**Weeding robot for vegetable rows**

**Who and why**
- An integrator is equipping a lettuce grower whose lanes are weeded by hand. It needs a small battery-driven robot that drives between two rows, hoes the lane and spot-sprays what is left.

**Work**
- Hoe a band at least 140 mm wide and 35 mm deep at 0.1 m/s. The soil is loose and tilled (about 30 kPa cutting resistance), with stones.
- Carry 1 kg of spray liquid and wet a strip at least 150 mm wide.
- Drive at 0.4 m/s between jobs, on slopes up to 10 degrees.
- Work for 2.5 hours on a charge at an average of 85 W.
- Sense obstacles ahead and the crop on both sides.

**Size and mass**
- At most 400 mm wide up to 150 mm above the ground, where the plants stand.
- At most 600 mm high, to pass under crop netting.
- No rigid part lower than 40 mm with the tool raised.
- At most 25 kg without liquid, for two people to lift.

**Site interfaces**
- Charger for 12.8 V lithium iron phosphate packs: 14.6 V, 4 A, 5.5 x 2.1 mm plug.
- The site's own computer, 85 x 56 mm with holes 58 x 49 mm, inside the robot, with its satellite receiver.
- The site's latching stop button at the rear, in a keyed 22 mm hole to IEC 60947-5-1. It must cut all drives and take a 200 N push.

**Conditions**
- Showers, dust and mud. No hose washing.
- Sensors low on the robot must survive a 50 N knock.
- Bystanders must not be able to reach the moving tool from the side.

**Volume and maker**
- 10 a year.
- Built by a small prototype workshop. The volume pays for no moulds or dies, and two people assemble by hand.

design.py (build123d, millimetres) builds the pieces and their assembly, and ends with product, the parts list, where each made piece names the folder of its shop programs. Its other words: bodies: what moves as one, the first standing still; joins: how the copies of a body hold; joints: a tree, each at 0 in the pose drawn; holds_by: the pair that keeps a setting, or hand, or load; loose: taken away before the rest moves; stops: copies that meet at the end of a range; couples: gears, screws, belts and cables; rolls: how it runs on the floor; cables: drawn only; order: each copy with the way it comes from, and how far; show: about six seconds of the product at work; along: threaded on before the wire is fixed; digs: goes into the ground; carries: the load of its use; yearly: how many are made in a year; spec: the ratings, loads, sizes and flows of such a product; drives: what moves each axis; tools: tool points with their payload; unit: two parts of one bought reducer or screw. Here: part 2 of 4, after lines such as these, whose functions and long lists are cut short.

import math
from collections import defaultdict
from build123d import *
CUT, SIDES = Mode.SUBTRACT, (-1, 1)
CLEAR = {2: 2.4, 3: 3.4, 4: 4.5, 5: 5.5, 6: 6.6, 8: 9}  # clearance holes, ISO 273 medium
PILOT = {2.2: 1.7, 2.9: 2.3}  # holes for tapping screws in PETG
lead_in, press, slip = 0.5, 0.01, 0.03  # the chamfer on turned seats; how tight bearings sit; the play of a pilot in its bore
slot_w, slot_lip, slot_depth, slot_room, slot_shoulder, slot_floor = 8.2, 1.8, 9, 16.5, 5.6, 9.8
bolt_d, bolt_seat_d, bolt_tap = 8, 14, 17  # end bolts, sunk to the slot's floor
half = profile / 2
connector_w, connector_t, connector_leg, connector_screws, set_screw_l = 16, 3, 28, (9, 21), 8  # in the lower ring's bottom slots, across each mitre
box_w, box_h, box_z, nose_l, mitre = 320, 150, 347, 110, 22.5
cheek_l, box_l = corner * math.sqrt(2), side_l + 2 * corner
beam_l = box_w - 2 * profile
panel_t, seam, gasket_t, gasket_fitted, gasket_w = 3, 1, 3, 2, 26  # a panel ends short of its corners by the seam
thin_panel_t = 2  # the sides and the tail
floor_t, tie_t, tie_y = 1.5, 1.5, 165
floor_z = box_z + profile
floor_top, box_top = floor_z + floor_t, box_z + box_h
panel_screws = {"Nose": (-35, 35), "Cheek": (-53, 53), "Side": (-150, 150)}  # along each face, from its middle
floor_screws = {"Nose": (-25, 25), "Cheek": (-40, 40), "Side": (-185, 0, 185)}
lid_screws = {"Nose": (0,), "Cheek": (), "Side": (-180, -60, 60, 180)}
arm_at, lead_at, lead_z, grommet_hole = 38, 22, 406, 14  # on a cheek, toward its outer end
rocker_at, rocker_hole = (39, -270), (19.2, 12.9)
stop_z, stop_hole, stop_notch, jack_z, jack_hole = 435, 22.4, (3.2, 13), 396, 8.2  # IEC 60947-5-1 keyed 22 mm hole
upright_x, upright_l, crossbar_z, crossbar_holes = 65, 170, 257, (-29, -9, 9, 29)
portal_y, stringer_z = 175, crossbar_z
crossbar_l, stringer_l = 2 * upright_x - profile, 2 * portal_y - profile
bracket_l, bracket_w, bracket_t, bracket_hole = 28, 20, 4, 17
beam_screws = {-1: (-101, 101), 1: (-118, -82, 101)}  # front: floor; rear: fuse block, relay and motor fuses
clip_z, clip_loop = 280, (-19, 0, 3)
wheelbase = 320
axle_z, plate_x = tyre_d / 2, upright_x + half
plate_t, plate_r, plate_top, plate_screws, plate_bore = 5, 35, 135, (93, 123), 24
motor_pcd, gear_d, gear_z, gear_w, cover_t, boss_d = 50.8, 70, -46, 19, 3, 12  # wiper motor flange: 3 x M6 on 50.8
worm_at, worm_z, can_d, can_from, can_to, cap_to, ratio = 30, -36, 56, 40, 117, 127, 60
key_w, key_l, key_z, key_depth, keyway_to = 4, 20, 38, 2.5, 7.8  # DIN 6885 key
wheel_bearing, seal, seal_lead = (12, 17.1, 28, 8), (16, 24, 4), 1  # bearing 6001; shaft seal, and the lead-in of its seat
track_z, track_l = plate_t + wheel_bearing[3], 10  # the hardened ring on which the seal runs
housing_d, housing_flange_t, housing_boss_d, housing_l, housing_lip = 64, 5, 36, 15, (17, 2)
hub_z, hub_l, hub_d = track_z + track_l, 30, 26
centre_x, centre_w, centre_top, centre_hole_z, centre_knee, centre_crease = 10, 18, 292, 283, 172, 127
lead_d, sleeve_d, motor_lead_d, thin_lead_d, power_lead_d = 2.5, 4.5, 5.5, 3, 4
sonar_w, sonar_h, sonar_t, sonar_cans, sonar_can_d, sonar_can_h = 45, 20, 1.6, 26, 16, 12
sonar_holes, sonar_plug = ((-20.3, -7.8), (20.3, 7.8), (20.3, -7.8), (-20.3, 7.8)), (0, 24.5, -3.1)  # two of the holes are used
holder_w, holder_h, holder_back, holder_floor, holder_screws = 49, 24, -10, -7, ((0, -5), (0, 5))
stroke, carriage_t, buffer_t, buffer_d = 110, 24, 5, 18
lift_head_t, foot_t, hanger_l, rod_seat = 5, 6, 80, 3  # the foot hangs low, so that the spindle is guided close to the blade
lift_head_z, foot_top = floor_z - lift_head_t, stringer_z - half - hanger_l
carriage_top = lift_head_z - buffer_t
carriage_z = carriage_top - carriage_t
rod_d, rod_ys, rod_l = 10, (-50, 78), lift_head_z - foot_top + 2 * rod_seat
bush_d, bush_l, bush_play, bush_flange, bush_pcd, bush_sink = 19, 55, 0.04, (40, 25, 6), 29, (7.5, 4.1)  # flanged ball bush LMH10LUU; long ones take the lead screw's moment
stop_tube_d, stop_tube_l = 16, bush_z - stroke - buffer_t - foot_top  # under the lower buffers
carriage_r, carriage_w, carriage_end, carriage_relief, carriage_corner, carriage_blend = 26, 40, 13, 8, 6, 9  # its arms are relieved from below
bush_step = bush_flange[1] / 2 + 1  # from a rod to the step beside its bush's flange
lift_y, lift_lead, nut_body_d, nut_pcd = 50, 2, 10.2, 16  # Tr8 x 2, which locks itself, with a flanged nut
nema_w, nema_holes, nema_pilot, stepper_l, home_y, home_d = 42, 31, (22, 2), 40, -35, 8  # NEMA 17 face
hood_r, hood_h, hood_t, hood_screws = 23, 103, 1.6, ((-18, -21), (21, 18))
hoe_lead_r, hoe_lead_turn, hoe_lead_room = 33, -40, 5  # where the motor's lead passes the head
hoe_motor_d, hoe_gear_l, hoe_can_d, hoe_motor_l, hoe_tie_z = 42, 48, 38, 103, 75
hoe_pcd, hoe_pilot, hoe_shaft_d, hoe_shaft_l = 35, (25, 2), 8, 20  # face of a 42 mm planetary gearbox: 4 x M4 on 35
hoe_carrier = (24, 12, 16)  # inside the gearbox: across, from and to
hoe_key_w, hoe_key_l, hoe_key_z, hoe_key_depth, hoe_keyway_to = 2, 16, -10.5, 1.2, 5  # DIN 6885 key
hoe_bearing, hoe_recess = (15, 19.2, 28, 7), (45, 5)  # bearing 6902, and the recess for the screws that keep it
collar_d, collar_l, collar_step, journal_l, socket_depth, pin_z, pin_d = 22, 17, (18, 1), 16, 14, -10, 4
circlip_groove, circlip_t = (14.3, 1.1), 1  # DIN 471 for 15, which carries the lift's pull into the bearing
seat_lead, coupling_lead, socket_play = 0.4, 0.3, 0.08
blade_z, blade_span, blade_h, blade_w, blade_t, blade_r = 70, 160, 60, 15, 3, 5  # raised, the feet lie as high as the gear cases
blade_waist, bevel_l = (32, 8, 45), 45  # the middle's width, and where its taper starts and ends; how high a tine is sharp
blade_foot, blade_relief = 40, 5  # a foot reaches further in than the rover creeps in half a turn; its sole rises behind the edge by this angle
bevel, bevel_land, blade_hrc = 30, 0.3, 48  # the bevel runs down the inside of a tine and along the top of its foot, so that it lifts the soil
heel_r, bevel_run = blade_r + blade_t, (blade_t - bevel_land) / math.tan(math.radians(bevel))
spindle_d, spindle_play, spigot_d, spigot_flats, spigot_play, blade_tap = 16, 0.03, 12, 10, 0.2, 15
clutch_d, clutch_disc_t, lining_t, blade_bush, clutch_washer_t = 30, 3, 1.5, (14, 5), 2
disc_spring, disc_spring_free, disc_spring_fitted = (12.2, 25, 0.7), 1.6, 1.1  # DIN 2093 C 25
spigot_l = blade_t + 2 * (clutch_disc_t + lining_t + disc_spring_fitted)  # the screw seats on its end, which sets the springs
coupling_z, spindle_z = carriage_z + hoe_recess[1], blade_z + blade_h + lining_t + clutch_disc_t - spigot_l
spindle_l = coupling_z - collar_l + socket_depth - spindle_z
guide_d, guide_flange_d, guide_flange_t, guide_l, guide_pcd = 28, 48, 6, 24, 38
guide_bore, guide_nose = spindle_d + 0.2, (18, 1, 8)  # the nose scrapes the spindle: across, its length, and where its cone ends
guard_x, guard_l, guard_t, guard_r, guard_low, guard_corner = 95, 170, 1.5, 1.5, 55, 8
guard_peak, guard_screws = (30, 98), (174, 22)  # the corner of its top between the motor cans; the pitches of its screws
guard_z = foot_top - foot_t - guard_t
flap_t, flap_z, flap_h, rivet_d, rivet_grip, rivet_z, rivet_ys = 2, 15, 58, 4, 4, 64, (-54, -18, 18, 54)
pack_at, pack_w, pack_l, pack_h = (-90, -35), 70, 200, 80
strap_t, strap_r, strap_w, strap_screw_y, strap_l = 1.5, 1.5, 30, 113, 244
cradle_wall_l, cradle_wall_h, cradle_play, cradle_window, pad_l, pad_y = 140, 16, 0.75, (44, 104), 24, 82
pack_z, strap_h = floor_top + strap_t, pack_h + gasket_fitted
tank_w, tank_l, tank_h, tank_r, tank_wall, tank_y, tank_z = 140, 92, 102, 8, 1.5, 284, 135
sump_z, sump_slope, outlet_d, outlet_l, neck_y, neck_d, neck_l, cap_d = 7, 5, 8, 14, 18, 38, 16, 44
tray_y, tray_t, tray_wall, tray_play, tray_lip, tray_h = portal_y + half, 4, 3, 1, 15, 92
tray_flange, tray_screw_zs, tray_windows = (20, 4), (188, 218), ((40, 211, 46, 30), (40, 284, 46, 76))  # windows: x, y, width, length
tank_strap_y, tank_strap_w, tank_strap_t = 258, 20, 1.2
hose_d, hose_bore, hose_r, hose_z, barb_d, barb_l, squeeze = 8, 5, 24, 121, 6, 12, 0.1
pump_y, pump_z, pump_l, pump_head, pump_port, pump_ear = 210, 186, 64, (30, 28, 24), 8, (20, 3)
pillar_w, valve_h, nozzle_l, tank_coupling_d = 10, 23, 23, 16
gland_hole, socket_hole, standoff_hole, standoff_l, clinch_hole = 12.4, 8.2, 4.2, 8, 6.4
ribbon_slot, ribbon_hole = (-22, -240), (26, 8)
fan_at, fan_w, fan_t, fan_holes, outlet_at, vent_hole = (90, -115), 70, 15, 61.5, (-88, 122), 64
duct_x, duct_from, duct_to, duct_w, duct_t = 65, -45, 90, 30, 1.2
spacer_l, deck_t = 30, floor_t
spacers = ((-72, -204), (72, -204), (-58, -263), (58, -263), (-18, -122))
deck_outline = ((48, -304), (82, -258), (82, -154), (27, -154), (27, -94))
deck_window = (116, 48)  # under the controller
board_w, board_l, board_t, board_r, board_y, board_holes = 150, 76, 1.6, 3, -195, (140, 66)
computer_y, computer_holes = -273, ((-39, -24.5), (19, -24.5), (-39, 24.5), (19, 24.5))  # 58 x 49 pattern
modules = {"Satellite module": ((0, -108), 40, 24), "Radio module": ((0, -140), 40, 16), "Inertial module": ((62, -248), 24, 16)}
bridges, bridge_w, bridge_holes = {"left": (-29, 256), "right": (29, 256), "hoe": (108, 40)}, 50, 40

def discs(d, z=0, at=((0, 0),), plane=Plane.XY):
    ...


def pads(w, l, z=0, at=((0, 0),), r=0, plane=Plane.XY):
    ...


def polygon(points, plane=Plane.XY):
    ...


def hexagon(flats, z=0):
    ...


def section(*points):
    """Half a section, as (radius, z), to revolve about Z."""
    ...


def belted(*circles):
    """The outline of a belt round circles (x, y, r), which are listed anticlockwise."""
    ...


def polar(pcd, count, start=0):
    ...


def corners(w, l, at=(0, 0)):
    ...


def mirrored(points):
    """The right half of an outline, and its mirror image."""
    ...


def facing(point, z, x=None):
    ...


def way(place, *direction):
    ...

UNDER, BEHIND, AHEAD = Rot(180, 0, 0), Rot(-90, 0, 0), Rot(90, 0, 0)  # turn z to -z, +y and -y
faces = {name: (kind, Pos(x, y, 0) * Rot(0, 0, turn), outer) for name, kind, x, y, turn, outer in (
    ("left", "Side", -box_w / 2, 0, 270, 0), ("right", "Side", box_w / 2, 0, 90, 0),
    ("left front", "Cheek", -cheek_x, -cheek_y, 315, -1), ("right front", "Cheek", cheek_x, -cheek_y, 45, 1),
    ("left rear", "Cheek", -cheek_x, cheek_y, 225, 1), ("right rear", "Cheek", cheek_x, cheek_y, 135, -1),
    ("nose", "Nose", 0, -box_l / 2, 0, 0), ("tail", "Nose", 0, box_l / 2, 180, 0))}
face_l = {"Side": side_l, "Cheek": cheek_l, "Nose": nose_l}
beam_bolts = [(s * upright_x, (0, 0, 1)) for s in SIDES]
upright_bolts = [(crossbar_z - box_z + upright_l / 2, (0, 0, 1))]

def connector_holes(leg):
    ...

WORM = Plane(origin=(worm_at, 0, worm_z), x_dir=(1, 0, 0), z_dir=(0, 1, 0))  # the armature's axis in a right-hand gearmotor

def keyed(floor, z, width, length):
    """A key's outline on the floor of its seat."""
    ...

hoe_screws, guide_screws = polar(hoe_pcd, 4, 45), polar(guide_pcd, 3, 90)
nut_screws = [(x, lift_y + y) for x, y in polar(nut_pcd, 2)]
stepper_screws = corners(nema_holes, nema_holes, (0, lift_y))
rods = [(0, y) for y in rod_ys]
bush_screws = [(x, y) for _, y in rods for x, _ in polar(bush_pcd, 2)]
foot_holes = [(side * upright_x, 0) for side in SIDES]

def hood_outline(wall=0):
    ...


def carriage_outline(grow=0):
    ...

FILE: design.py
def make_carriage():
    """The bushes' flanges lie on steps, flush with its top."""
    seat, bore, step = (hoe_bearing[2] - press) / 2, (bush_d + slip) / 2, carriage_t - bush_flange[2]
    with BuildPart() as p:
        extrude(carriage_outline(), amount=carriage_t)
        for end, y in zip(SIDES, rod_ys):
            extrude(pads(2 * carriage_r, 2 * bush_step, step, [(0, y)]), amount=carriage_t, mode=CUT)
            extrude(pads(2 * carriage_r, 2 * abs(y), at=[(0, y + end * carriage_r)]), amount=carriage_relief, mode=CUT)
        with Locations(UNDER):
            CounterBoreHole((hoe_pilot[0] + slip) / 2, seat, hoe_recess[1] + hoe_bearing[3], carriage_t)
        extrude(discs(hoe_recess[0]), amount=hoe_recess[1], mode=CUT)
        for d, places in ((2 * bore, rods), (4, bush_screws), (nut_body_d + 0.2, [(0, lift_y)]), (CLEAR[3], nut_screws), (CLEAR[4], hoe_screws)):
            extrude(discs(d, at=places), amount=carriage_t, mode=CUT)
        rims = [e for e in p.edges().filter_by(GeomType.CIRCLE) if e.is_closed]
        chamfer([e for e in rims for r, z in ((seat, hoe_recess[1]), (bore, step)) if math.isclose(e.radius, r) and math.isclose(e.arc_center.Z, z)], seat_lead)
    return p.part


def make_ball_bush():
    """Down from its flange's top, with its balls and seals."""
    across, flats, thick = bush_flange
    with BuildPart() as p:
        with BuildSketch():
            Circle(across / 2)
            Rectangle(2 * across, flats, mode=Mode.INTERSECT)
        extrude(amount=-thick)
        extrude(discs(bush_d), amount=-bush_l)
        Hole((rod_d + bush_play) / 2)
        with PolarLocations(bush_pcd / 2, 2):
            CounterBoreHole(CLEAR[4] / 2, bush_sink[0] / 2, bush_sink[1], thick)
    return p.part


def make_coupling():
    collar, journal, step, bore, top, lead = collar_d / 2, (hoe_bearing[0] + press) / 2, collar_step[0] / 2, (spindle_d + socket_play) / 2, hoe_shaft_d / 2, coupling_lead
    shoulder, groove, ring = -collar_step[1], circlip_groove[0] / 2, hoe_bearing[3]
    with BuildPart() as p:
        revolve(section(
            (bore + lead, -collar_l), (collar - lead, -collar_l), (collar, lead - collar_l), (collar, shoulder - lead), (collar - lead, shoulder), (step, shoulder), (step, 0), (journal, 0),
            (journal, ring), (groove, ring), (groove, ring + circlip_groove[1]), (journal, ring + circlip_groove[1]),
            (journal, journal_l - lead), (journal - lead, journal_l), (top + lead, journal_l), (top, journal_l - lead),
            (top, socket_depth - collar_l), (bore, socket_depth - collar_l), (bore, lead - collar_l)), Axis.Z)
        extrude(pads(hoe_keyway_to, hoe_key_w, at=[(hoe_keyway_to / 2, 0)]), amount=journal_l, both=True, mode=CUT)
        extrude(discs(pin_d, at=[(0, pin_z)], plane=Plane.YZ), amount=collar, both=True, mode=CUT)
    return p.part


def make_circlip():
    groove = circlip_groove[0] / 2
    with BuildPart() as p:
        with BuildSketch():
            with Locations((-0.5, 0)):
                Circle(groove + 1.7)
            with GridLocations(0, 4.6, 1, 2), Locations((groove + 1.4, 0)):
                Circle(1.8)
                Circle(0.85, mode=CUT)
            Circle(groove, mode=CUT)
            Rectangle(2 * groove, 1.4, align=(Align.MIN, Align.CENTER), mode=CUT)
        extrude(amount=circlip_t)
    return p.part


spindle_pin_z = coupling_z + pin_z - spindle_z


def make_spindle():
    """Upward from its lower end, where two flats drive the clutch's discs."""
    spigot, shaft, lead = (spigot_d - spindle_play) / 2, (spindle_d - spindle_play) / 2, lead_in
    with BuildPart() as p:
        revolve(section((0, 0), (spigot - lead, 0), (spigot, lead), (spigot, spigot_l), (shaft - lead, spigot_l), (shaft, spigot_l + lead),
                        (shaft, spindle_l - lead), (shaft - lead, spindle_l), (0, spindle_l)), Axis.Z)
        extrude(pads(spindle_d, spindle_d, at=[(s * (spigot_flats + spindle_d) / 2, 0) for s in SIDES]), amount=spigot_l, mode=CUT)
        extrude(discs(6), amount=blade_tap, mode=CUT)
        extrude(discs(pin_d, at=[(0, spindle_pin_z)], plane=Plane.YZ), amount=spindle_d, both=True, mode=CUT)
    return p.part


def make_clutch_disc():
    with BuildPart() as p:
        with BuildSketch(mode=Mode.PRIVATE) as hole:
            Circle((spigot_d + spigot_play) / 2)
            Rectangle(spigot_flats + spigot_play, clutch_d, mode=Mode.INTERSECT)
        extrude(discs(clutch_d), amount=clutch_disc_t)
        extrude(hole.sketch, amount=clutch_disc_t, mode=CUT)
    return p.part


def make_disc_spring():
    """Free, before it is fitted; up from its inner edge."""
    bore, outside, t = disc_spring
    with BuildPart() as p:
        revolve(section((bore / 2, 0), (outside / 2, disc_spring_free - t), (outside / 2, disc_spring_free), (bore / 2, t)), Axis.Z)
    return p.part


def blade_middle(z=0):
    """The widened middle of the blade, on which the linings bear."""
    across, start, end = blade_waist
    with BuildSketch(Plane.XY.offset(z)) as s:
        Polygon(*mirrored([(blade_w / 2, -end), (across / 2, -start), (across / 2, start), (blade_w / 2, end)]), align=None)
    return s.sketch


def blade_hole(z=0):
    return discs(blade_bush[0] + spigot_play, z)


# Where each tine bends into its foot: x runs forward along the bend's axis, from the cutting edge
heel_y, heel_z = blade_span / 2 - heel_r, heel_r * math.cos(math.radians(blade_relief))
heels = {s: Plane(Pos(s * blade_w / 2, s * heel_y, heel_z) * Rot(0, s * blade_relief, 90 - s * 90)) for s in SIDES}


def make_hoe_blade():
    """A bar with an L-shaped knife at each end, whose foot undercuts the weeds. It turns clockwise, seen from above, and only the clutch drives it."""
    out, under, edge = blade_span / 2, blade_h - blade_t, blade_w / 2
    with BuildPart() as p:
        with BuildSketch(Plane.YZ) as s:
            Polygon(*mirrored([(out - blade_t, under), (out - blade_t, 0), (out, 0), (out, blade_h)]), align=None)
            fillet(s.vertices().group_by(Axis.Y)[1], blade_r)
            fillet(s.vertices().group_by(Axis.Y)[-1], blade_r + blade_t)
        extrude(amount=edge, both=True)
        extrude(blade_middle(under), amount=blade_t)
        extrude(blade_hole(under), amount=blade_t, mode=CUT)
        for s, heel in heels.items():
            extrude(polygon([(s * edge, s * (out - bevel_land)), (s * (edge - bevel_run), s * (out - blade_t)), (s * edge, s * (out - blade_t))]), amount=bevel_l, dir=(0, 0, 1), mode=CUT)
            extrude(pads(3 * blade_w, 3 * heel_r, plane=heel), amount=-2 * heel_r, mode=CUT)
            revolve(p.faces().filter_by(heel).sort_by_distance(heel.origin)[0], Axis(heel.origin, -heel.x_dir), 90)
            extrude(p.faces().filter_by(Axis.Y).sort_by_distance(heel.origin)[0], amount=blade_foot - heel_r, dir=(0, -s, 0))
    return p.part


def make_spindle_guide():
    """A plain bearing of acetal, down from the lift foot's top."""
    body, flange, nose, bore, lead = guide_d / 2, guide_flange_d / 2, guide_nose[0] / 2, guide_bore / 2, lead_in
    with BuildPart() as p:
        revolve(section(
            (bore + lead, 0), (body - lead, 0), (body, -lead), (body, -foot_t), (flange, -foot_t), (flange, -foot_t - guide_flange_t), (body, -foot_t - guide_flange_t),
            (body, guide_nose[2] - guide_l), (nose, guide_nose[1] - guide_l), (nose, -guide_l), (bore, -guide_l), (bore, -lead)), Axis.Z)
        with Locations(*guide_screws):
            Hole(CLEAR[4] / 2, guide_l)
    return p.part


def guard_top(z=0):
    """Between its bends, with room for the guide and for the heads of the foot's screws."""
    edge, end = guard_x - guard_r, guard_l / 2
    quarter = [(edge, end), (guard_screws[0] / 2, end), guard_peak]
    with BuildSketch(Plane.XY.offset(z)) as s:
        Polygon(*mirrored([*((x, -y) for x, y in reversed(quarter)), *quarter]), align=None)
        for d, places in ((guide_flange_d + 2, [(0, 0)]), (bolt_seat_d + 1, foot_holes), (9, rods), (CLEAR[4], corners(*guard_screws))):
            add(discs(d, at=places), mode=CUT)
    return s.sketch


def make_guard():
    """Its top's underside lies at z = 0."""
    low, t = guard_low - guard_z, guard_t
    with BuildPart() as p:
        with BuildSketch(Plane.XZ) as s:
            Polygon(*mirrored([(guard_x, 0), (guard_x, low), (guard_x + t, low), (guard_x + t, t)]), align=None)
            fillet(s.vertices().group_by(Axis.Y)[1], guard_r)
            fillet(s.vertices().group_by(Axis.Y)[-1], guard_r + t)
            Rectangle(2 * (guard_x - guard_r), 2 * guard_l, mode=CUT)
        extrude(amount=guard_l / 2, both=True)
        fillet(p.edges().filter_by(Axis.X).group_by(Axis.Z)[0], guard_corner)
        extrude(guard_top(), amount=t)
        extrude(discs(rivet_d + 0.2, at=[(y, rivet_z - guard_z) for y in rivet_ys], plane=Plane.YZ), amount=2 * guard_x, both=True, mode=CUT)
    return p.part


def make_flap():
    """Up along y from its lower edge."""
    with BuildPart() as p:
        extrude(pads(guard_l, flap_h, at=[(0, flap_h / 2)], r=guard_corner), amount=flap_t)
        extrude(discs(rivet_d + 0.2, at=[(y, rivet_z - flap_z) for y in rivet_ys]), amount=flap_t, mode=CUT)
    return p.part


def make_buffer():
    with BuildPart() as p:
        with BuildSketch():
            Circle(buffer_d / 2)
            Circle(rod_d / 2 - 0.15, mode=CUT)
        extrude(amount=buffer_t)
    return p.part


def make_hood():
    with BuildPart() as p:
        extrude(hood_outline(hood_t), amount=hood_h)
        extrude(discs(8, at=hood_screws), amount=hood_h)
        extrude(hood_outline(), amount=hood_h - hood_t, mode=CUT)
        extrude(discs(PILOT[2.9], at=hood_screws), amount=10, mode=CUT)
    return p.part


def make_guide_rod():
    with BuildPart() as p:
        extrude(discs(rod_d), amount=rod_l)
        chamfer(p.edges().filter_by(GeomType.CIRCLE), 0.3)
        for z in (0, rod_l):
            extrude(discs(4, z), amount=12, both=True, mode=CUT)
    return p.part


def make_stepper():
    with BuildPart() as p:
        extrude(pads(nema_w, nema_w), amount=stepper_l)
        chamfer(p.edges().filter_by(Axis.Z), 4)
        extrude(discs(nema_pilot[0]), amount=-nema_pilot[1])
        extrude(pads(7, 16, stepper_l - 12, [(nema_w / 2 + 3.5, 0)]), amount=9)
        extrude(discs(8.1, -nema_pilot[1]), amount=stepper_l, mode=CUT)
        extrude(discs(22.4, 6), amount=stepper_l - 12, mode=CUT)
        extrude(discs(3, at=corners(nema_holes, nema_holes)), amount=5.5, mode=CUT)
    return p.part


def make_lead_screw():
    """With the stepper's rotor."""
    end = carriage_z - stroke - floor_z
    with BuildPart() as p:
        revolve(section((0, end), (3.4, end), (4, end + 0.6), (4, 6.2), (11, 6.2), (11, stepper_l - 6.2), (4, stepper_l - 6.2), (4, stepper_l - 3), (0, stepper_l - 3)), Axis.Z)
    return p.part


def make_lead_nut():
    with BuildPart() as p:
        extrude(discs(21.8), amount=3.5)
        extrude(discs(nut_body_d), amount=-11.5)
        Hole(8.06 / 2)
        with PolarLocations(nut_pcd / 2, 2):
            Hole(3 / 2)
    return p.part


hoe_lead_x = (hoe_can_d + motor_lead_d) / 2 + 0.1


def make_hoe_motor():
    """With the hood over its terminals, which the lead enters from below."""
    bore, pilot, gear, can, carrier = hoe_shaft_d / 2 + 0.05, hoe_pilot[0] / 2, hoe_motor_d / 2, hoe_can_d / 2, hoe_carrier[0] / 2 + 0.1
    with BuildPart() as p:
        revolve(section((bore, -hoe_pilot[1]), (pilot, -hoe_pilot[1]), (pilot, 0), (gear, 0), (gear, hoe_gear_l), (can, hoe_gear_l), (can, hoe_motor_l), (0, hoe_motor_l),
                        (0, hoe_carrier[2] + 0.1), (carrier, hoe_carrier[2] + 0.1), (carrier, hoe_carrier[1] - 0.1), (bore, hoe_carrier[1] - 0.1)), Axis.Z)
        extrude(pads(12, 10, hoe_motor_l, [(hoe_lead_x - 2, 0)], 2, Plane(Rot(0, 0, hoe_lead_turn))), amount=-10)
        extrude(discs(4, at=hoe_screws), amount=7, mode=CUT)
    return p.part


def make_cable_tie():
    """Round the hoe motor's can and its lead; its tail ends at its head."""
    with BuildPart() as p:
        for grow, mode in ((1, Mode.ADD), (0, CUT)):
            extrude(belted((0, 0, hoe_can_d / 2 + grow), (hoe_lead_x, 0, motor_lead_d / 2 + 0.1 + grow)), amount=1.8, both=True, mode=mode)
        extrude(pads(4, 4, at=[(hoe_lead_x + motor_lead_d / 2 + 2.5, 0)]), amount=2.5, both=True)
        extrude(pads(motor_lead_d, 0.2, at=[(hoe_lead_x + motor_lead_d / 2, 2.1)]), amount=2.5, both=True, mode=CUT)
    return p.part


def make_hoe_motor_shaft():
    """With the last planet carrier, which keeps it in the gearbox."""
    with BuildPart() as p:
        extrude(discs(hoe_shaft_d - 0.02, -hoe_shaft_l), amount=hoe_shaft_l + hoe_carrier[1])
        extrude(discs(hoe_carrier[0], hoe_carrier[1]), amount=hoe_carrier[2] - hoe_carrier[1])
        extrude(keyed(hoe_shaft_d / 2 - hoe_key_depth, hoe_key_z, hoe_key_w, hoe_key_l), amount=hoe_key_w, mode=CUT)
    return p.part


def make_home_sensor():
    with BuildPart() as p:
        revolve(section((0, 0), (4, 0), (4, 28), (3, 28), (3, 34), (0, 34)), Axis.Z)
    return p.part


# ---------------------------------------------------------------- battery and sprayer

def make_cradle():
    inside, r = pack_w / 2 + cradle_play, strap_r
    with BuildPart() as p:
        with BuildSketch(Plane.XZ) as s:
            Polygon(*mirrored([(inside + strap_t, 0), (inside + strap_t, cradle_wall_h), (inside, cradle_wall_h), (inside, strap_t)]), align=None)
            fillet(s.vertices().group_by(Axis.Y)[1], r)
            fillet(s.vertices().group_by(Axis.Y)[0], r + strap_t)
        extrude(amount=cradle_wall_l / 2, both=True)
        extrude(pads(strap_w, strap_l, r=3), amount=strap_t)
        extrude(pads(*cradle_window, r=5), amount=strap_t, mode=CUT)
        with GridLocations(0, 2 * strap_screw_y, 1, 2):
            Hole(CLEAR[5] / 2)
    return p.part


def make_hold_down():
    inside, t = pack_l / 2 + cradle_play, strap_t
    with BuildPart() as p:
        with BuildSketch(Plane.YZ) as s:
            Polygon(*mirrored([(inside, strap_h), (inside, 0), (strap_l / 2, 0), (strap_l / 2, t), (inside + t, t), (inside + t, strap_h + t)]), align=None)
            for y, z, r in ((inside, strap_h, strap_r), (inside + t, strap_h + t, strap_r + t), (inside, 0, strap_r + t), (inside + t, t, strap_r)):
                fillet([v for v in s.vertices() if math.dist((abs(v.X), v.Y), (y, z)) < 0.01], r)
        extrude(amount=strap_w / 2, both=True)
        fillet([e for e in p.edges().filter_by(Axis.Z) if abs(e.center().Y) > strap_screw_y], 3)
        with GridLocations(0, 2 * strap_screw_y, 1, 2):
            Hole(CLEAR[5] / 2, strap_h)
    return p.part


def make_pad():
    with BuildPart() as p:
        extrude(pads(strap_w, pad_l, r=2), amount=gasket_t)
    return p.part


battery_posts = ((-25, 85), (25, 85))  # plus, minus


def make_battery():
    with BuildPart() as p:
        extrude(pads(pack_w, pack_l), amount=pack_h)
        fillet(p.edges(), 4)
        extrude(pads(10, 12, pack_h, battery_posts, 2), amount=9)
    return p.part


tray_x, tray_z = tank_w / 2 + tray_play + tray_wall, tank_z - tray_t
pocket_from, pocket_to = (tank_y + end * (tank_l / 2 + tray_play) for end in SIDES)
inlet_y, nozzle_y, pillar_y = pump_y + pump_port, pump_y - pump_port, pump_y + pump_head[1] / 2 + pump_ear[1]
pump_screws = [(s * pump_ear[0], pump_z + pump_head[2] / 2) for s in SIDES]


def make_tray():
    """Its flanges lie on the rear uprights. It is open below, so that what is spilt falls to the ground."""
    back, lip, top = pocket_to + tray_wall, tank_z + tray_lip, tank_z + tray_h
    cheek = [(tray_y, tray_z), (back, tray_z), (back, lip), (tank_y, lip), (tray_y + tray_flange[0], top), (tray_y, top)]
    with BuildPart() as p:
        extrude(pads(2 * tray_x, back - tray_y, tray_z, [(0, (tray_y + back) / 2)]), amount=tray_t)
        extrude(pads(2 * tray_x, tray_wall, tank_z, [(0, pocket_from - tray_wall / 2), (0, pocket_to + tray_wall / 2)]), amount=tray_lip)
        extrude(pads(*tray_flange, tank_z, [(s * (tray_x - tray_flange[0] / 2), tray_y + tray_flange[1] / 2) for s in SIDES]), amount=tray_h)
        extrude(pads(pillar_w, pocket_from - pillar_y, tank_z, [(x, (pillar_y + pocket_from) / 2) for x, _ in pump_screws]), amount=pump_z + pump_head[2] - tank_z)
        for s in SIDES:
            extrude(polygon(cheek, Plane.YZ.offset(s * (tray_x - tray_wall / 2))), amount=tray_wall / 2, both=True)
        for x, y, w, l in tray_windows:
            extrude(pads(w, l, tray_z, [(s * x, y) for s in SIDES], 5), amount=tray_t, mode=CUT)
        extrude(pads(hose_d + 4, 20, tray_z, [(0, inlet_y + 4)], 4), amount=tray_t, mode=CUT)
        extrude(discs(gland_hole, tray_z, [(0, nozzle_y), (0, tank_y)]), amount=tray_t, mode=CUT)
        extrude(discs(CLEAR[5], -tray_y, [(s * upright_x, z) for s in SIDES for z in tray_screw_zs], Plane.XZ), amount=-tray_flange[1], mode=CUT)
        extrude(discs(PILOT[2.9], -pillar_y, pump_screws, Plane.XZ), amount=-8, mode=CUT)
    return p.part


def make_tank():
    """It stands on its skirt, and its bottom falls from all sides to the outlet, whose valve shuts when it is lifted."""
    reach, wall = tank_w, tank_wall
    rise = reach * math.tan(math.radians(sump_slope))
    with BuildPart() as p:
        revolve(section((0, sump_z), (reach, sump_z + rise), (reach, sump_z + rise + wall), (0, sump_z + wall)), Axis.Z)
        extrude(pads(tank_w - wall, tank_l - wall, r=tank_r), amount=tank_h, mode=Mode.INTERSECT)
        with BuildPart() as shell:
            extrude(pads(tank_w, tank_l, r=tank_r), amount=tank_h)
            fillet(shell.edges().group_by(Axis.Z)[-1], tank_r - 2)
            offset(amount=-wall, openings=shell.faces().sort_by(Axis.Z)[0])
        extrude(discs(neck_d, tank_h, [(0, neck_y)]), amount=neck_l)
        extrude(discs(neck_d - 4, tank_h - wall, [(0, neck_y)]), amount=neck_l + wall, mode=CUT)
        extrude(discs(outlet_d, sump_z + 1), amount=-outlet_l - 1)
        extrude(discs(hose_bore, sump_z - outlet_l), amount=2 * outlet_l, mode=CUT)
    return p.part


def make_tank_cap():
    with BuildPart() as p:
        extrude(discs(cap_d, 2), amount=-14)
        chamfer(p.edges().sort_by(Axis.Z)[-1], 1)
        extrude(discs(neck_d), amount=-12, mode=CUT)
        with BuildSketch(Plane.XY.offset(-12)):
            with PolarLocations(cap_d / 2, 12):
                Circle(1.2)
        extrude(amount=14, mode=CUT)
    return p.part


def make_tank_coupling():
    """An elbow under the tray, with its thread up through it; its O-ring grips the tank's outlet."""
    body, seat, top, low = tank_coupling_d / 2, (outlet_d - squeeze) / 2, tray_t + 5, hose_z - tray_z
    barb = Plane(origin=(0, 0, low), z_dir=(0, -1, 0))
    with BuildPart() as p:
        revolve(section((0, low - 5), (body, low - 5), (body, 0), (6, 0), (6, top), (seat + 0.5, top), (seat, top - 1), (seat, -4), (3, -4), (3, low - 3), (0, low - 3)), Axis.Z)
        extrude(discs(barb_d, body - 1, plane=barb), amount=barb_l + 1)
        extrude(discs(4, plane=barb), amount=body + barb_l, mode=CUT)
    return p.part


def make_tank_strap():
    """Round the tank and its tray."""
    top, r = tank_z + tank_h, tank_r - 2
    with BuildPart() as p:
        for grow, mode in ((tank_strap_t, Mode.ADD), (0, CUT)):
            with BuildSketch(Plane.XZ) as s:
                Polygon(*mirrored([(tray_x + grow, tray_z - grow), (tray_x + grow, tank_z + tank_h / 2), (tank_w / 2 + grow, top + grow)]), align=None)
                fillet(s.vertices().group_by(Axis.Y)[-1], r + grow)
            extrude(amount=tank_strap_w / 2, both=True, mode=mode)
    return p.part


def make_pump():
    """Head down, with its ears toward +y; the inlet is the barb on that side."""
    (w, l, h), (ear_x, ear_t) = pump_head, pump_ear
    ports = [(0, s * pump_port) for s in SIDES]
    with BuildPart() as p:
        extrude(pads(w, l, r=3), amount=h)
        extrude(discs(l, h), amount=pump_l - h)
        extrude(pads(2 * ear_x + pillar_w, 14, 1 - l / 2, [(0, h / 2)], 3, Plane.XZ), amount=-ear_t - 1)
        extrude(discs(barb_d, at=ports), amount=-barb_l)
        extrude(pads(w - 5, l - 5, 5, r=3), amount=12, mode=CUT)
        extrude(discs(4, -barb_l, ports), amount=barb_l + 5, mode=CUT)
        extrude(discs(CLEAR[3], at=[(x, h / 2) for x, _ in pump_screws], plane=Plane.XZ), amount=-l, mode=CUT)
    return p.part


def tube(d, bore, points, radius=0):
    with BuildPart() as p:
        with BuildLine() as path:
            FilletPolyline(*points, radius=radius) if radius else Line(*points)
        with BuildSketch(Plane(origin=points[0], z_dir=Vector(points[1]) - Vector(points[0]))):
            Circle(d / 2)
            Circle(bore / 2, mode=CUT)
        sweep(path=path.wire())
    return p.part


suction_from, suction_to = (0, tank_y - tank_coupling_d / 2 - 1, hose_z), (0, inlet_y, pump_z - 1)
pressure_z = tank_z + valve_h + 1
pressure_l = pump_z - 1 - pressure_z


def make_suction_hose():
    return tube(hose_d, hose_bore, [tuple(Vector(q) - Vector(suction_from)) for q in (suction_from, (0, inlet_y, hose_z), suction_to)], hose_r)


def make_pressure_hose():
    return tube(hose_d, hose_bore, [(0, 0, 0), (0, 0, pressure_l)])


def make_hose_clip():
    with BuildPart() as p:
        with BuildSketch():
            Circle(hose_d / 2 + 0.6)
            with Locations((hose_d / 2 + 1.5, 0)):
                Rectangle(3, 3.5)
            Circle(hose_d / 2, mode=CUT)
        extrude(amount=3, both=True)
    return p.part


def make_nozzle():
    """Its valve stands on the tray, with the coil toward +x; its thread and tip reach through."""
    tip, barb = -nozzle_l, barb_d / 2
    with BuildPart() as p:
        revolve(section((2, valve_h + barb_l), (barb, valve_h + barb_l), (barb, valve_h), (9, valve_h), (9, 0), (6, 0), (6, -12), (5, -13), (5, tip + 2), (3, tip),
                        (0.25, tip), (0.25, tip + 2), (2.5, tip + 5), (2.5, -2), (4, 0), (4, valve_h - 4), (2, valve_h - 2)), Axis.Z)
        extrude(discs(18, 6, [(0, valve_h / 2)], Plane.YZ), amount=28)
        extrude(polygon([(0, tip + 1.4), (-0.7, tip), (0.7, tip)], Plane.YZ), amount=6, both=True, mode=CUT)
    return p.part


# ---------------------------------------------------------------- electronics

board_posts = corners(*board_holes, (0, board_y))
computer_posts = [(x, computer_y + y) for x, y in computer_holes]
module_posts = {name: [(x + s * (w / 2 - 3.5), y) for s in SIDES] for name, ((x, y), w, _) in modules.items()}


def make_deck():
    with BuildPart() as p:
        with BuildSketch() as s:
            Polygon(*mirrored(deck_outline), align=None)
            fillet(s.vertices(), 4)
            with Locations(ribbon_slot):
                SlotOverall(*ribbon_hole, mode=CUT)
            add(pads(*deck_window, at=[(0, board_y)], r=5), mode=CUT)
            add(discs(CLEAR[4], at=spacers), mode=CUT)
            add(discs(standoff_hole, at=[*board_posts, *computer_posts, *sum(module_posts.values(), [])]), mode=CUT)
        extrude(amount=deck_t)
    return p.part


def make_controller():
    with BuildPart() as p:
        with BuildSketch():
            RectangleRounded(board_w, board_l, board_r)
            with GridLocations(*board_holes, 2, 2):
                Circle(3.2 / 2, mode=CUT)
        extrude(amount=board_t)
    return p.part


def module(w, l, holes, hole_d, parts):
    """A bought board with its larger parts, each (x, y, width, length, height)."""
    with BuildPart() as p:
        extrude(pads(w, l, r=2), amount=board_t)
        for x, y, a, b, h in parts:
            extrude(pads(a, b, board_t, [(x, y)]), amount=h)
        extrude(discs(hole_d, at=holes), amount=board_t, mode=CUT)
    return p.part


def make_computer():
    ports = [(33, -18, 21, 16, 13.5), (35, 0, 17, 13, 16), (35, 18, 17, 13, 16), (-10, 24.5, 51, 5, 8.5), (-22, 8, 21, 3, 5.5), (0, -24, 21, 3, 5.5), (-8, -6, 15, 15, 8)]
    return module(85, 56, computer_holes, 2.7, ports)


def make_sensor_module(name):
    (x0, y0), w, l = modules[name]
    return module(w, l, [(x - x0, y - y0) for x, y in module_posts[name]], 3.2, [(0, 0, w - 16, l - 2, 6)])


bridge_terminals, bridge_header = (-12, -4, 4, 12), (0, 21)  # minus, plus and twice the motors; the logic plug


def make_bridge():
    fins = [(x, 2, 1.6, 26, 20) for x in range(-15, 16, 5)]
    return module(bridge_w, bridge_w, corners(bridge_holes, bridge_holes), 3.2, [(0, -19, 32, 10, 14), (*bridge_header, 14, 5, 9), (0, 2, 31.6, 26, 4), *fins])


def tabbed(w, l, h):
    """A box that stands behind a tab with one screw, at the origin."""
    with BuildPart() as p:
        extrude(pads(14, 20, at=[(0, 3)], r=3), amount=2)
        extrude(pads(w, l, at=[(0, 9 + l / 2)], r=2), amount=h)
        Hole(CLEAR[5] / 2)
    return p.part


relay_size, fuses_size, motor_fuses_size = (28, 28, 26), (36, 34, 22), (54, 34, 22)


def make_relay():
    return tabbed(*relay_size)


def make_fuse_block():
    return tabbed(*fuses_size)


def make_motor_fuses():
    return tabbed(*motor_fuses_size)


def make_fan():
    """With its rotor"""
    with BuildPart() as p:
        extrude(pads(fan_w, fan_w, r=4), amount=fan_t)
        Hole(fan_w / 2 - 1.5)
        extrude(discs(30, 3), amount=fan_t - 3)
        with BuildSketch(Plane.XY.offset(fan_t)):
            with PolarLocations(fan_w / 2 - 10.5, 4, 45):
                Rectangle(22, 3)
        extrude(amount=-2)
        extrude(discs(4, at=corners(fan_holes, fan_holes)), amount=fan_t, mode=CUT)
    return p.part


def make_vent():
    """It snaps into the floor from below; its filter mat isn't drawn"""
    r = vent_hole / 2
    with BuildPart() as p:
        revolve(section((0, -6), (r + 3, -6), (r + 4, 0), (r, 0), (r, floor_t), (r + 0.4, floor_t), (r - 0.6, floor_t + 1.5), (r - 1.2, floor_t + 1.5), (r - 1.2, -4.5), (0, -4.5)), Axis.Z)
        for x in range(-24, 25, 6):
            extrude(pads(4.5, 2 * math.sqrt((r - 2) ** 2 - (abs(x) + 2.25) ** 2), -6, [(x, 0)]), amount=2, mode=CUT)
    return p.part


def make_duct():
    """With its cover, along y."""
    length = duct_to - duct_from
    with BuildPart() as p:
        extrude(pads(duct_w, duct_w, at=[(0, duct_w / 2)], plane=Plane.XZ), amount=-length)
        extrude(pads(duct_w - 2 * duct_t, duct_w - 2 * duct_t, at=[(0, duct_w / 2)], plane=Plane.XZ), amount=-length, mode=CUT)
        extrude(pads(6, duct_w - 10, at=[(y, duct_w / 2) for y in range(15, length, 15)], plane=Plane.YZ), amount=duct_w, both=True, mode=CUT)
    return p.part


def make_rocker():
    w, l = (v - 0.1 for v in rocker_hole)
    with BuildPart() as p:
        extrude(pads(21, 15, r=1), amount=2)
        extrude(polygon([(-8, 2), (8, 2), (7.5, 10), (4, 6), (-8, 3)], Plane.XZ), amount=5, both=True)
        extrude(pads(w, l), amount=-14)
        for side in SIDES:
            extrude(polygon([(side * w / 2, -panel_t), (side * (w / 2 + 0.6), -panel_t), (side * w / 2, -10)], Plane.XZ), amount=3, both=True)
    return p.part

def make_stop_button():
    with BuildPart() as p:
        revolve(section((0, -14), (11, -14), (11, 0), (14.5, 0), (14.5, 6), (9, 7), (9, 14), (20, 16), (20, 22), (15, 26), (0, 27.5)), Axis.Z)
        extrude(pads(stop_notch[0] - 0.2, stop_notch[1] - 0.2, at=[(0, stop_notch[1] / 2)]), amount=0.5 - thin_panel_t)
    return p.part


def make_contact_block():
    with BuildPart() as p:
        extrude(discs(29), amount=8)
        extrude(pads(29, 34, 8, r=2), amount=30)
        extrude(discs(22), amount=12, mode=CUT)
    return p.part


def make_charge_socket():
    with BuildPart() as p:
        revolve(section((0, -13), (3.25, -13), (3.25, -8), (4, -8), (4, 0), (5, 0), (5, 2), (2.8, 2), (2.8, -7), (1, -7), (1, 0), (0, 0)), Axis.Z)
    return p.part


def make_socket_cap():
    """Over the charge socket's flange, with a tab to pull it by."""
    with BuildPart() as p:
        extrude(discs(13), amount=4)
        extrude(pads(6, 14, 2.5, [(0, -8)], 2), amount=1.5)
        extrude(discs(9.7), amount=2, mode=CUT)
    return p.part


panel_socket_l, lead_plug_z, lead_plug_l = 12, 6.5, 32


def make_panel_socket():
    """Its flange lies on the floor, and its thread points down."""
    with BuildPart() as p:
        extrude(hexagon(11), amount=3)
        extrude(discs(7), amount=8)
        extrude(discs(8), amount=-panel_socket_l)
    return p.part


def make_lead_plug():
    """Down from the mouth of its coupling nut."""
    with BuildPart() as p:
        revolve(section((4, 0), (5, 0), (5, -8), (4.5, -9), (4.5, 8 - lead_plug_l), (2.5, -lead_plug_l), (0, -lead_plug_l), (0, -6.5), (4, -6.5)), Axis.Z)
    return p.part


def make_gland(bore):
    with BuildPart() as p:
        revolve(section((0, -8), (6, -8), (6, 5.5), (7.4, 5.5), (7.4, 17), (6, 22), (0, 22)), Axis.Z)
        extrude(hexagon(15), amount=3.5)
        extrude(hexagon(15, 5.5), amount=10.5)
        Hole(bore / 2)
    return p.part


def make_grommet(leads):
    r = grommet_hole / 2
    with BuildPart() as p:
        revolve(section((0, -2), (r - 0.5, -2), (r + 0.7, 0), (r, 0), (r, panel_t), (r + 2, panel_t), (r + 1, panel_t + 1.5), (0, panel_t + 1.5)), Axis.Z)
        with Locations(*leads):
            Hole(lead_d / 2)
    return p.part


def make_oval_grommet():
    with BuildPart() as p:
        for grow, z, high, mode in ((0, 0, floor_t, Mode.ADD), (3, 0, -1.5, Mode.ADD), (3, floor_t, 1.5, Mode.ADD), (-4, -1.5, floor_t + 3, CUT)):
            with BuildSketch(Plane.XY.offset(z)):
                SlotOverall(*(v + grow for v in ribbon_hole))
            extrude(amount=high, mode=mode)
    return p.part


def make_cable_clip():
    """x points from its loop to its screw, y along the cable."""
    with BuildPart() as p:
        with BuildSketch(Plane.XZ):
            with Locations(clip_loop[::2]):
                Circle(3)
            Polygon((clip_loop[0], 0), (6, 0), (6, 2), (clip_loop[0], 2), align=None)
            with Locations(clip_loop[::2]):
                Circle(1.7, mode=CUT)
        extrude(amount=5, both=True)
        Hole(CLEAR[5] / 2)
    return p.part


# ---------------------------------------------------------------- standard parts

def make_cap_screw(d, length):
    head, key = {3: (5.5, 2.5), 4: (7, 3), 5: (8.5, 4), 6: (10, 5), 8: (13, 6)}[d]
    with BuildPart() as p:
        revolve(section((0, -length), (0.38 * d, -length), (d / 2, 0.12 * d - length), (d / 2, 0), (head / 2, 0), (head / 2, 0.9 * d), (0.45 * head, d), (0, d)), Axis.Z)
        extrude(hexagon(key, d), amount=-0.55 * d, mode=CUT)
    return p.part


def make_button_screw(d, length):
    head = {5: 9.5, 6: 10.5}[d]
    with BuildPart() as p:
        revolve(section((0, -length), (0.38 * d, -length), (d / 2, 0.12 * d - length), (d / 2, 0), (head / 2, 0), (head / 2, 0.1 * d), (0.75 * d, 0.35 * d), (0.4 * d, 0.55 * d), (0, 0.55 * d)), Axis.Z)
        extrude(hexagon(0.6 * d, 0.55 * d), amount=-0.4 * d, mode=CUT)
    return p.part


def make_pan_screw(d, length, tip=0.3):
    head, high = 1.9 * d, 0.82 * d
    with BuildPart() as p:
        revolve(section((0, -length), (max(d / 2 - tip, 0.2), -length), (d / 2, tip - length), (d / 2, 0), (head / 2, 0), (head / 2, high / 2), (head / 3, high), (0, high)), Axis.Z)
        for w, l in ((d, d / 5), (d / 5, d)):
            extrude(pads(w, l, high), amount=-high / 2, mode=CUT)
    return p.part


def make_tapping_screw(d, length):
    return make_pan_screw(d, length, tip=0.8 * d)


def make_set_screw(d, length):
    with BuildPart() as p:
        revolve(section((0, -length), (0.38 * d, -length), (d / 2, 0.12 * d - length), (d / 2, 0), (0, 0)), Axis.Z)
        extrude(hexagon(d / 2), amount=-0.39 * length, mode=CUT)
    return p.part


def make_rivet(d, grip):
    """As set, with a head at each end."""
    head = [(d / 2, 0), (0.875 * d, 0), (0.72 * d, 0.3 * d), (0.4 * d, 0.53 * d), (0, 0.6 * d)]
    with BuildPart() as p:
        revolve(section(*((r, -grip - z) for r, z in reversed(head)), *head), Axis.Z)
    return p.part


def make_nut(d, flats, high, insert=0):
    with BuildPart() as p:
        extrude(hexagon(flats), amount=high)
        if insert:
            extrude(discs(0.93 * flats, high), amount=insert)
        Hole(d / 2)
    return p.part


def make_ring(bore, outside, high):
    with BuildPart() as p:
        extrude(discs(outside), amount=high)
        Hole(bore / 2)
    return p.part


def make_inner_ring(bore, race, outside, width):
    return make_ring(bore, race, width)


def make_outer_ring(bore, race, outside, width):
    """With its balls and seals."""
    with BuildPart() as p:
        inside, shoulder = race / 2 + 0.05, outside / 2 - 2.4
        revolve(section((inside, 0.3), (shoulder, 0.3), (shoulder, 0), (outside / 2, 0), (outside / 2, width), (shoulder, width), (shoulder, width - 0.3), (inside, width - 0.3)), Axis.Z)
    return p.part


def make_clinch_nut():
    with BuildPart() as p:
        revolve(section((2.5, -0.9), (clinch_hole / 2, -0.9), (clinch_hole / 2, 0), (4.35, 0), (4.35, 2), (2.5, 2)), Axis.Z)
    return p.part


# ---------------------------------------------------------------- where each copy stands, in the order of assembly

places, order, joins = defaultdict(list), [], []
bodies = {"frame": []}
UP, DOWN = (0, 0, 1), (0, 0, -1)


def copies(piece, *where):
    """Notes where further copies of a piece stand, and gives their names."""
    first = len(places[piece])
    places[piece] += where
    return [f"{piece}-{first + k + 1}" for k in range(len(where))]


def put(steps, names, come, travel, **how):
    steps.append({"put": names, "from": list(come), "travel": travel, **how})
    return names


def fit(steps, piece, *where, come=None, travel=30, **how):
    """Copies that go in one by one; each comes along its own z unless another way is given."""
    return [put(steps, copies(piece, at), come or way(at, *UP), travel, **how)[0] for at in where]


def fit_group(steps, name, its_steps, come, travel):
    steps.append({"group": name, "steps": its_steps})
    put(steps, ["@" + name], come, travel)


def join(how, first, *others):
    joins.extend([first, other, how] for other in others)


def slide_nuts(steps, seats, come, travel, d=5):
    """Slot nuts slide in from one end of a profile, the farthest first."""
    return fit(steps, f"Slot nut M{d}", *sorted(seats, key=lambda at: at.position.dot(Vector(come))), come=come, travel=travel)


def over(seats, grip):
    return [at * Pos(0, 0, grip) for at in seats]


def on_top(points, z):
    return [Pos(x, y, z) for x, y in points]


def beneath(points, z):
    return [Pos(x, y, z) * UNDER for x, y in points]


def bracket_seats(at):
    return [at * Pos(bracket_hole, 0, 0), at * Pos(0, 0, bracket_hole) * Rot(0, 90, 0)]


def bolt_seats(bar, bolts):
    return [bar * facing(Vector(x, 0, 0) + Vector(face) * (half - slot_depth), face) for x, face in bolts]


def drive_place(side, end):
    return facing((side * plate_x, end * wheelbase / 2, axle_z), (side, 0, 0), (0, side, 0))


def plate_seats(side, end):
    return [facing((side * plate_x, end * portal_y, axle_z + y), (side, 0, 0), UP) for y in plate_screws]


def stringer_bracket(side, end):
    return facing((side * upright_x, end * stringer_l / 2, stringer_z + half), UP, (0, -end, 0))


def clip_seat(side):
    return facing((side * crossbar_l / 2, portal_y, clip_z), (-side, 0, 0), UP)


centre_place = Pos(centre_x, -portal_y - half, 0)
centre_seat = centre_place * Pos(0, 0, crossbar_z) * AHEAD
stringers = [Pos(side * upright_x, 0, stringer_z) * Rot(0, 0, 90) for side in SIDES]
tray_seats = {side: [facing((side * upright_x, tray_y, z), (0, 1, 0), UP) for z in tray_screw_zs] for side in SIDES}


def portal(end):
    """Two uprights with their crossbar and their beam."""
    steps, y = [], end * portal_y
    fit(steps, "Crossbar", Pos(0, y, crossbar_z))
    slide_nuts(steps, [centre_seat] if end < 0 else [], (1, 0, 0), crossbar_l)
    gussets = [facing((side * plate_x, y, box_z), DOWN, (side, 0, 0)) for side in SIDES]
    for side, gusset in zip(SIDES, gussets):
        upright = facing((side * upright_x, y, box_z - upright_l / 2), (side, 0, 0), UP)
        leg = []
        fit(leg, "Upright", upright)
        slide_nuts(leg, plate_seats(side, end), DOWN, upright_l, 6)
        slide_nuts(leg, tray_seats[side] if end > 0 else [], DOWN, upright_l)
        slide_nuts(leg, [bracket_seats(gusset)[1], bracket_seats(stringer_bracket(side, end))[1], *[clip_seat(side)] * (end > 0)], UP, upright_l)
        if end > 0:
            fit(leg, "Cable clip", clip_seat(side) * Rot(0, 0, 90 * -side))
            fit(leg, "Screw M5x10", *over([clip_seat(side)], 2))
        fit_group(steps, f"{SIDE_NAME[side]} {END_NAME[end]} upright", leg, (side, 0, 0), 30)
        fit(steps, "End bolt", *bolt_seats(upright, upright_bolts), travel=50)
    beam = Pos(0, y, box_z + half)
    fit(steps, "Beam", beam)
    fit(steps, "End bolt", *bolt_seats(beam, beam_bolts), travel=50)
    for side, gusset in zip(SIDES, gussets):
        slide_nuts(steps, [bracket_seats(gusset)[0], *(Pos(x, y, floor_z) for x in beam_screws[end] if x * side > 0)], (side, 0, 0), beam_l / 2)
        fit(steps, "Corner bracket", gusset)
        fit(steps, "Screw M5x12", *over(bracket_seats(gusset), bracket_t), travel=20)
    return steps


def ring_seats(name, upper):
    """Where the slot nuts of one rail lie: for its panel, for the floor or tie plate, and for the lid."""
    kind, face, outer = faces[name]
    z = box_top - half if upper else box_z + half
    along = [outer * arm_at if not upper and s * outer > 0 else s for s in panel_screws[kind]] + [0] * (name == "nose" and not upper)
    return {"panel": [face * Pos(s, 0, z) * AHEAD for s in along],
            "plate": [face * Pos(s, half, z - half) * UNDER if upper else face * Pos(s, half, z + half) for s in floor_screws[kind] if s or not upper],
            "lid": [face * Pos(s, half, box_top) for s in lid_screws[kind] if upper]}


def rail(name, upper):
    """One rail of a ring with its slot nuts, and the rail's place."""
    kind, face, _ = faces[name]
    steps, at = [], face * Pos(0, half, box_top - half if upper else box_z + half)
    fit(steps, f"{'Upper' if upper else 'Lower'} side rail" if kind == "Side" else f"{kind} rail", at)
    slide_nuts(steps, sum(ring_seats(name, upper).values(), []), way(at, 1, 0, 0), face_l[kind] + 10)
    return steps, at


def connector_place(cheek, end):
    return faces[cheek][1] * Pos(end * cheek_l / 2, 0, box_z + slot_lip) * Rot(0, 0, end * mitre) * Pos(0, half / math.cos(math.radians(mitre)), 0)


def connector_seats(cheek, end, leg):
    """The set screws of one leg; the leg that has its end's sign lies in the cheek's neighbour."""
    return [connector_place(cheek, end) * at for at in beneath(connector_holes(leg), slot_depth - slot_lip - set_screw_l)]


def ring_end(middle, cheeks):
    """The nose or tail of the lower ring, with the free legs of two connectors for the side rails."""
    steps, _ = rail(middle, upper=False)
    for name in cheeks:
        its_steps, at = rail(name, upper=False)
        outer = faces[name][2]
        fit(steps, "Mitre connector", connector_place(name, -outer), come=(math.copysign(1, at.position.X), 0, 0), travel=40)
        fit(steps, "Set screw M5", *connector_seats(name, -outer, -outer))
        fit_group(steps, f"lower {name} rail", its_steps, way(at, outer, 0, 0), 40)
        fit(steps, "Mitre connector", connector_place(name, outer), come=way(at, outer, 0, 0), travel=40)
        fit(steps, "Set screw M5", *connector_seats(name, -outer, outer), *connector_seats(name, outer, -outer))
    return steps


def drive_unit(side, end, name):
    """A gearmotor on its plate, with bearing, seal and hub."""
    steps, at, right = [], drive_place(side, end), side * end < 0
    turned = at if right else at * Rot(0, 0, 180)
    worm = at * Pos(0 if right else -2 * worm_at, 0, 0) * WORM.location
    out = way(at, *UP)
    case, cover, can = *copies(f"{'Right' if right else 'Left'} gear case", at), *copies("Gear cover", at), *copies("Motor can", worm)
    armature, shaft = *copies("Armature", worm), *copies("Output shaft", at)
    put(steps, [case, cover, can, armature, shaft], out, 30)
    fit(steps, "Motor plate", at if right else at * Pos(0, 0, plate_t) * Rot(0, 180, 0), come=out, travel=80)
    cartridge, seat, inward = [], turned * Pos(0, 0, plate_t), way(at, *DOWN)
    housing, = fit(cartridge, "Bearing housing", seat)
    lip, = fit(cartridge, "Shaft seal", seat * Pos(0, 0, housing_l - housing_lip[1] - seal[2]), come=inward)
    inner, outer = put(cartridge, copies("Wheel bearing inner", seat) + copies("Wheel bearing outer", seat), inward, 30)
    fit_group(steps, name + " bearing", cartridge, out, 70)
    fit(steps, "Screw M6x20", *(turned * Pos(x, y, plate_t + housing_flange_t) for x, y in polar(motor_pcd, 3, 60)))
    ring, = fit(steps, "Seal track", at * Pos(0, 0, track_z), travel=60)
    key, = fit(steps, "Key", at * Pos(0, 0, key_z), come=way(at, 1, 0, 0), travel=10)
    bodies[name + " wheel"] = [shaft, inner, ring, key, *fit(steps, "Hub", at * Pos(0, 0, hub_z), travel=60),
                               *fit(steps, "Washer M10", at * Pos(0, 0, hub_z + hub_l)), *fit(steps, "Lock nut M10", at * Pos(0, 0, hub_z + hub_l + 2))]
    bodies[name + " armature"] = [armature]
    join("press", housing, outer, lip)
    return steps, {"can": can, "armature": armature, "shaft": shaft, "place": at, "worm": worm}


def sonar(steps, at):
    """An ultrasonic board with its two screws and its plug."""
    board = copies("Sonar board", at)
    put(steps, board + copies("Transducer", *(at * Pos(s * sonar_cans / 2, 0, 0) for s in SIDES)) + copies("Crystal", at * Pos(0, -7.7, 0)), way(at, *UP), 20)
    fit(steps, "Tapping screw 2.2x6.5", *(at * Pos(x, y, 0) for x, y in sonar_holes[:2]), travel=20)
    join("press", *board, *fit(steps, "Sonar plug", at, come=way(at, 0, 1, 0), travel=8))  # its contact springs hold it
    return at


def held_sonar(steps, at):
    fit(steps, "Sonar holder", at, travel=20)
    fit(steps, "Tapping screw 2.9x9.5", *(at * Pos(x, y, holder_floor) for x, y in holder_screws), travel=20)
    return sonar(steps, at)


def flipped(at):
    """The place on the left that answers one on the right: its y and z are mirrored, its x is turned round."""
    (x, y, z), (zx, zy, zz), (xx, xy, xz) = at.position, way(at, *UP), way(at, 1, 0, 0)
    return facing((-x, y, z), (-zx, zy, zz), (xx, -xy, -xz))


SIDE_NAME, END_NAME = {-1: "left", 1: "right"}, {-1: "front", 1: "rear"}

# The chassis
order += portal(-1)
for side, stringer in zip(SIDES, stringers):
    fit(order, "Stringer", stringer, come=(0, 1, 0))
    slide_nuts(order, [bracket_seats(stringer_bracket(side, end))[0] for end in SIDES], (0, 1, 0), stringer_l + 10)
for end in SIDES:
    if end > 0:
        fit_group(order, "rear portal", portal(end), (0, 1, 0), 40)
    for side in SIDES:
        fit(order, "Corner bracket", stringer_bracket(side, end))
        fit(order, "Screw M5x12", *over(bracket_seats(stringer_bracket(side, end)), bracket_t), travel=20)

# The hoe's lift, whole, comes up between the stringers
steps = []
fit(steps, "Lift head", Pos(0, 0, lift_head_z))
fit(steps, "Hood", Pos(0, 0, floor_z))
fit(steps, "Tapping screw 2.9x13", *beneath(hood_screws, lift_head_z))
fit(steps, "Home sensor", Pos(0, home_y, carriage_top + 1), come=UP)
fit(steps, "Thin nut M8", Pos(0, home_y, floor_z), travel=40)
stepper, lead_screw, lead_nut = put(steps, [*copies("Stepper", Pos(0, lift_y, floor_z)), *copies("Lead screw", Pos(0, lift_y, floor_z)), *copies("Lead nut", Pos(0, lift_y, carriage_top))], UP, 150)
fit(steps, "Screw M3x10", *beneath(stepper_screws, lift_head_z))
guide_rods = fit(steps, "Guide rod", *on_top(rods, foot_top - rod_seat), come=DOWN)
fit(steps, "Screw M4x12", *on_top(rods, floor_z))
top_buffers = fit(steps, "Buffer", *on_top(rods, carriage_top), come=DOWN, travel=rod_l)

head, seat = [], Pos(0, 0, coupling_z)
carriage, = fit(head, "Carriage", Pos(0, 0, carriage_z))
bushes = fit(head, "Ball bush", *on_top(rods, carriage_top), travel=60)
bodies["carriage"] = [carriage, *bushes, *fit(head, "Screw M4x12", *on_top(bush_screws, carriage_top - bush_sink[1]))]
hoe_inner, hoe_outer = put(head, copies("Hoe bearing inner", seat) + copies("Hoe bearing outer", seat), DOWN, 20)
coupling, = fit(head, "Coupling", seat, come=DOWN)
circlip, = fit(head, "Circlip", seat * Pos(0, 0, hoe_bearing[3]) * Rot(0, 0, 180))
motor = []
hoe_motor, hoe_shaft = put(motor, copies("Hoe motor", Pos(0, 0, carriage_top)) + copies("Hoe motor shaft", Pos(0, 0, carriage_top)), UP, 30)
hoe_key, = fit(motor, "Hoe key", Pos(0, 0, carriage_top + hoe_key_z), come=(1, 0, 0), travel=10)
fit_group(head, "hoe motor", motor, UP, 30)
bodies["carriage"] += [hoe_outer, hoe_motor, lead_nut, *fit(head, "Washer M4", *beneath(hoe_screws, coupling_z)), *fit(head, "Screw M4x25", *beneath(hoe_screws, coupling_z - 0.8), travel=40)]
bodies["hoe"] = [hoe_shaft, hoe_key, hoe_inner, coupling, circlip]
lead_side = Pos(0, 0, carriage_top) * Rot(0, 0, hoe_lead_turn)
lead_tie, = fit(head, "Cable tie", lead_side * Pos(0, 0, hoe_tie_z), in_place="tied")
join("tie", hoe_motor, lead_tie)
bodies["carriage"].append(lead_tie)
bodies["lead screw"] = [lead_screw]
fit_group(steps, "hoe head", head, DOWN, 280)
bodies["carriage"] += fit(steps, "Screw M3x20", *beneath(nut_screws, carriage_z + carriage_relief), travel=40)
low_buffers = fit(steps, "Buffer", *on_top(rods, foot_top + stop_tube_l), come=DOWN, travel=60)
fit(steps, "Stop tube", *on_top(rods, foot_top), come=DOWN, travel=60)
join("press", carriage, hoe_outer)
join("press", coupling, hoe_inner)
join("snap", coupling, circlip)
for rod, *buffers in zip(guide_rods, top_buffers, low_buffers):
    join("press", rod, *buffers)

spindle, = fit(steps, "Spindle", Pos(0, 0, spindle_z), come=DOWN)
pin, = fit(steps, "Spring pin", facing((-10, 0, coupling_z + pin_z), (1, 0, 0)))
join("press", pin, coupling, spindle)
foot = []
fit(foot, "Lift foot", Pos(0, 0, foot_top - foot_t))
fit(foot, "Spindle guide", Pos(0, 0, foot_top), come=DOWN)
fit(foot, "Screw M4x12", *beneath(guide_screws, foot_top - foot_t - guide_flange_t))
fit(foot, "Hanger", *(Pos(x, y, foot_top + hanger_l / 2) * Rot(0, 90, 0) for x, y in foot_holes), come=UP)
fit(foot, "Screw M8x20", *beneath(foot_holes, foot_top - foot_t))
fit_group(steps, "lift foot", foot, DOWN, 130)
fit(steps, "Screw M4x12", *beneath(rods, foot_top - foot_t))

guard = []
fit(guard, "Guard", Pos(0, 0, guard_z))
for side in SIDES:
    skirt = facing((side * (guard_x + guard_t), 0, flap_z), (side, 0, 0), (0, side, 0))
    rivets = [skirt * Pos(y, rivet_z - flap_z, rivet_grip - guard_t) for y in rivet_ys]
    fit(guard, "Flap", skirt)
    fit(guard, "Washer M4", *over(rivets, -0.8))
    fit(guard, "Rivet", *rivets)
fit_group(steps, "guard", guard, DOWN, 60)
fit(steps, "Screw M4x8", *beneath(corners(*guard_screws), guard_z))

# The clutch and the blade go onto the spindle from below
blade_top, springs_z = blade_z + blade_h, spindle_z + disc_spring_fitted
lining_z = blade_top - blade_t - lining_t
clutch = fit(steps, "Clutch disc", Pos(0, 0, blade_top + lining_t), come=DOWN) + fit(steps, "Blade bush", Pos(0, 0, lining_z), come=DOWN)
linings = fit(steps, "Lining", Pos(0, 0, blade_top), come=DOWN)
blade, = bodies["blade"] = fit(steps, "Hoe blade", Pos(0, 0, blade_z), come=DOWN)
linings += fit(steps, "Lining", Pos(0, 0, lining_z), come=DOWN)
clutch += fit(steps, "Clutch disc", Pos(0, 0, lining_z - clutch_disc_t), come=DOWN)
clutch += fit(steps, "Disc spring", Pos(0, 0, springs_z), Pos(0, 0, springs_z) * UNDER, come=DOWN)
spigot_end = beneath([(0, 0)], spindle_z)
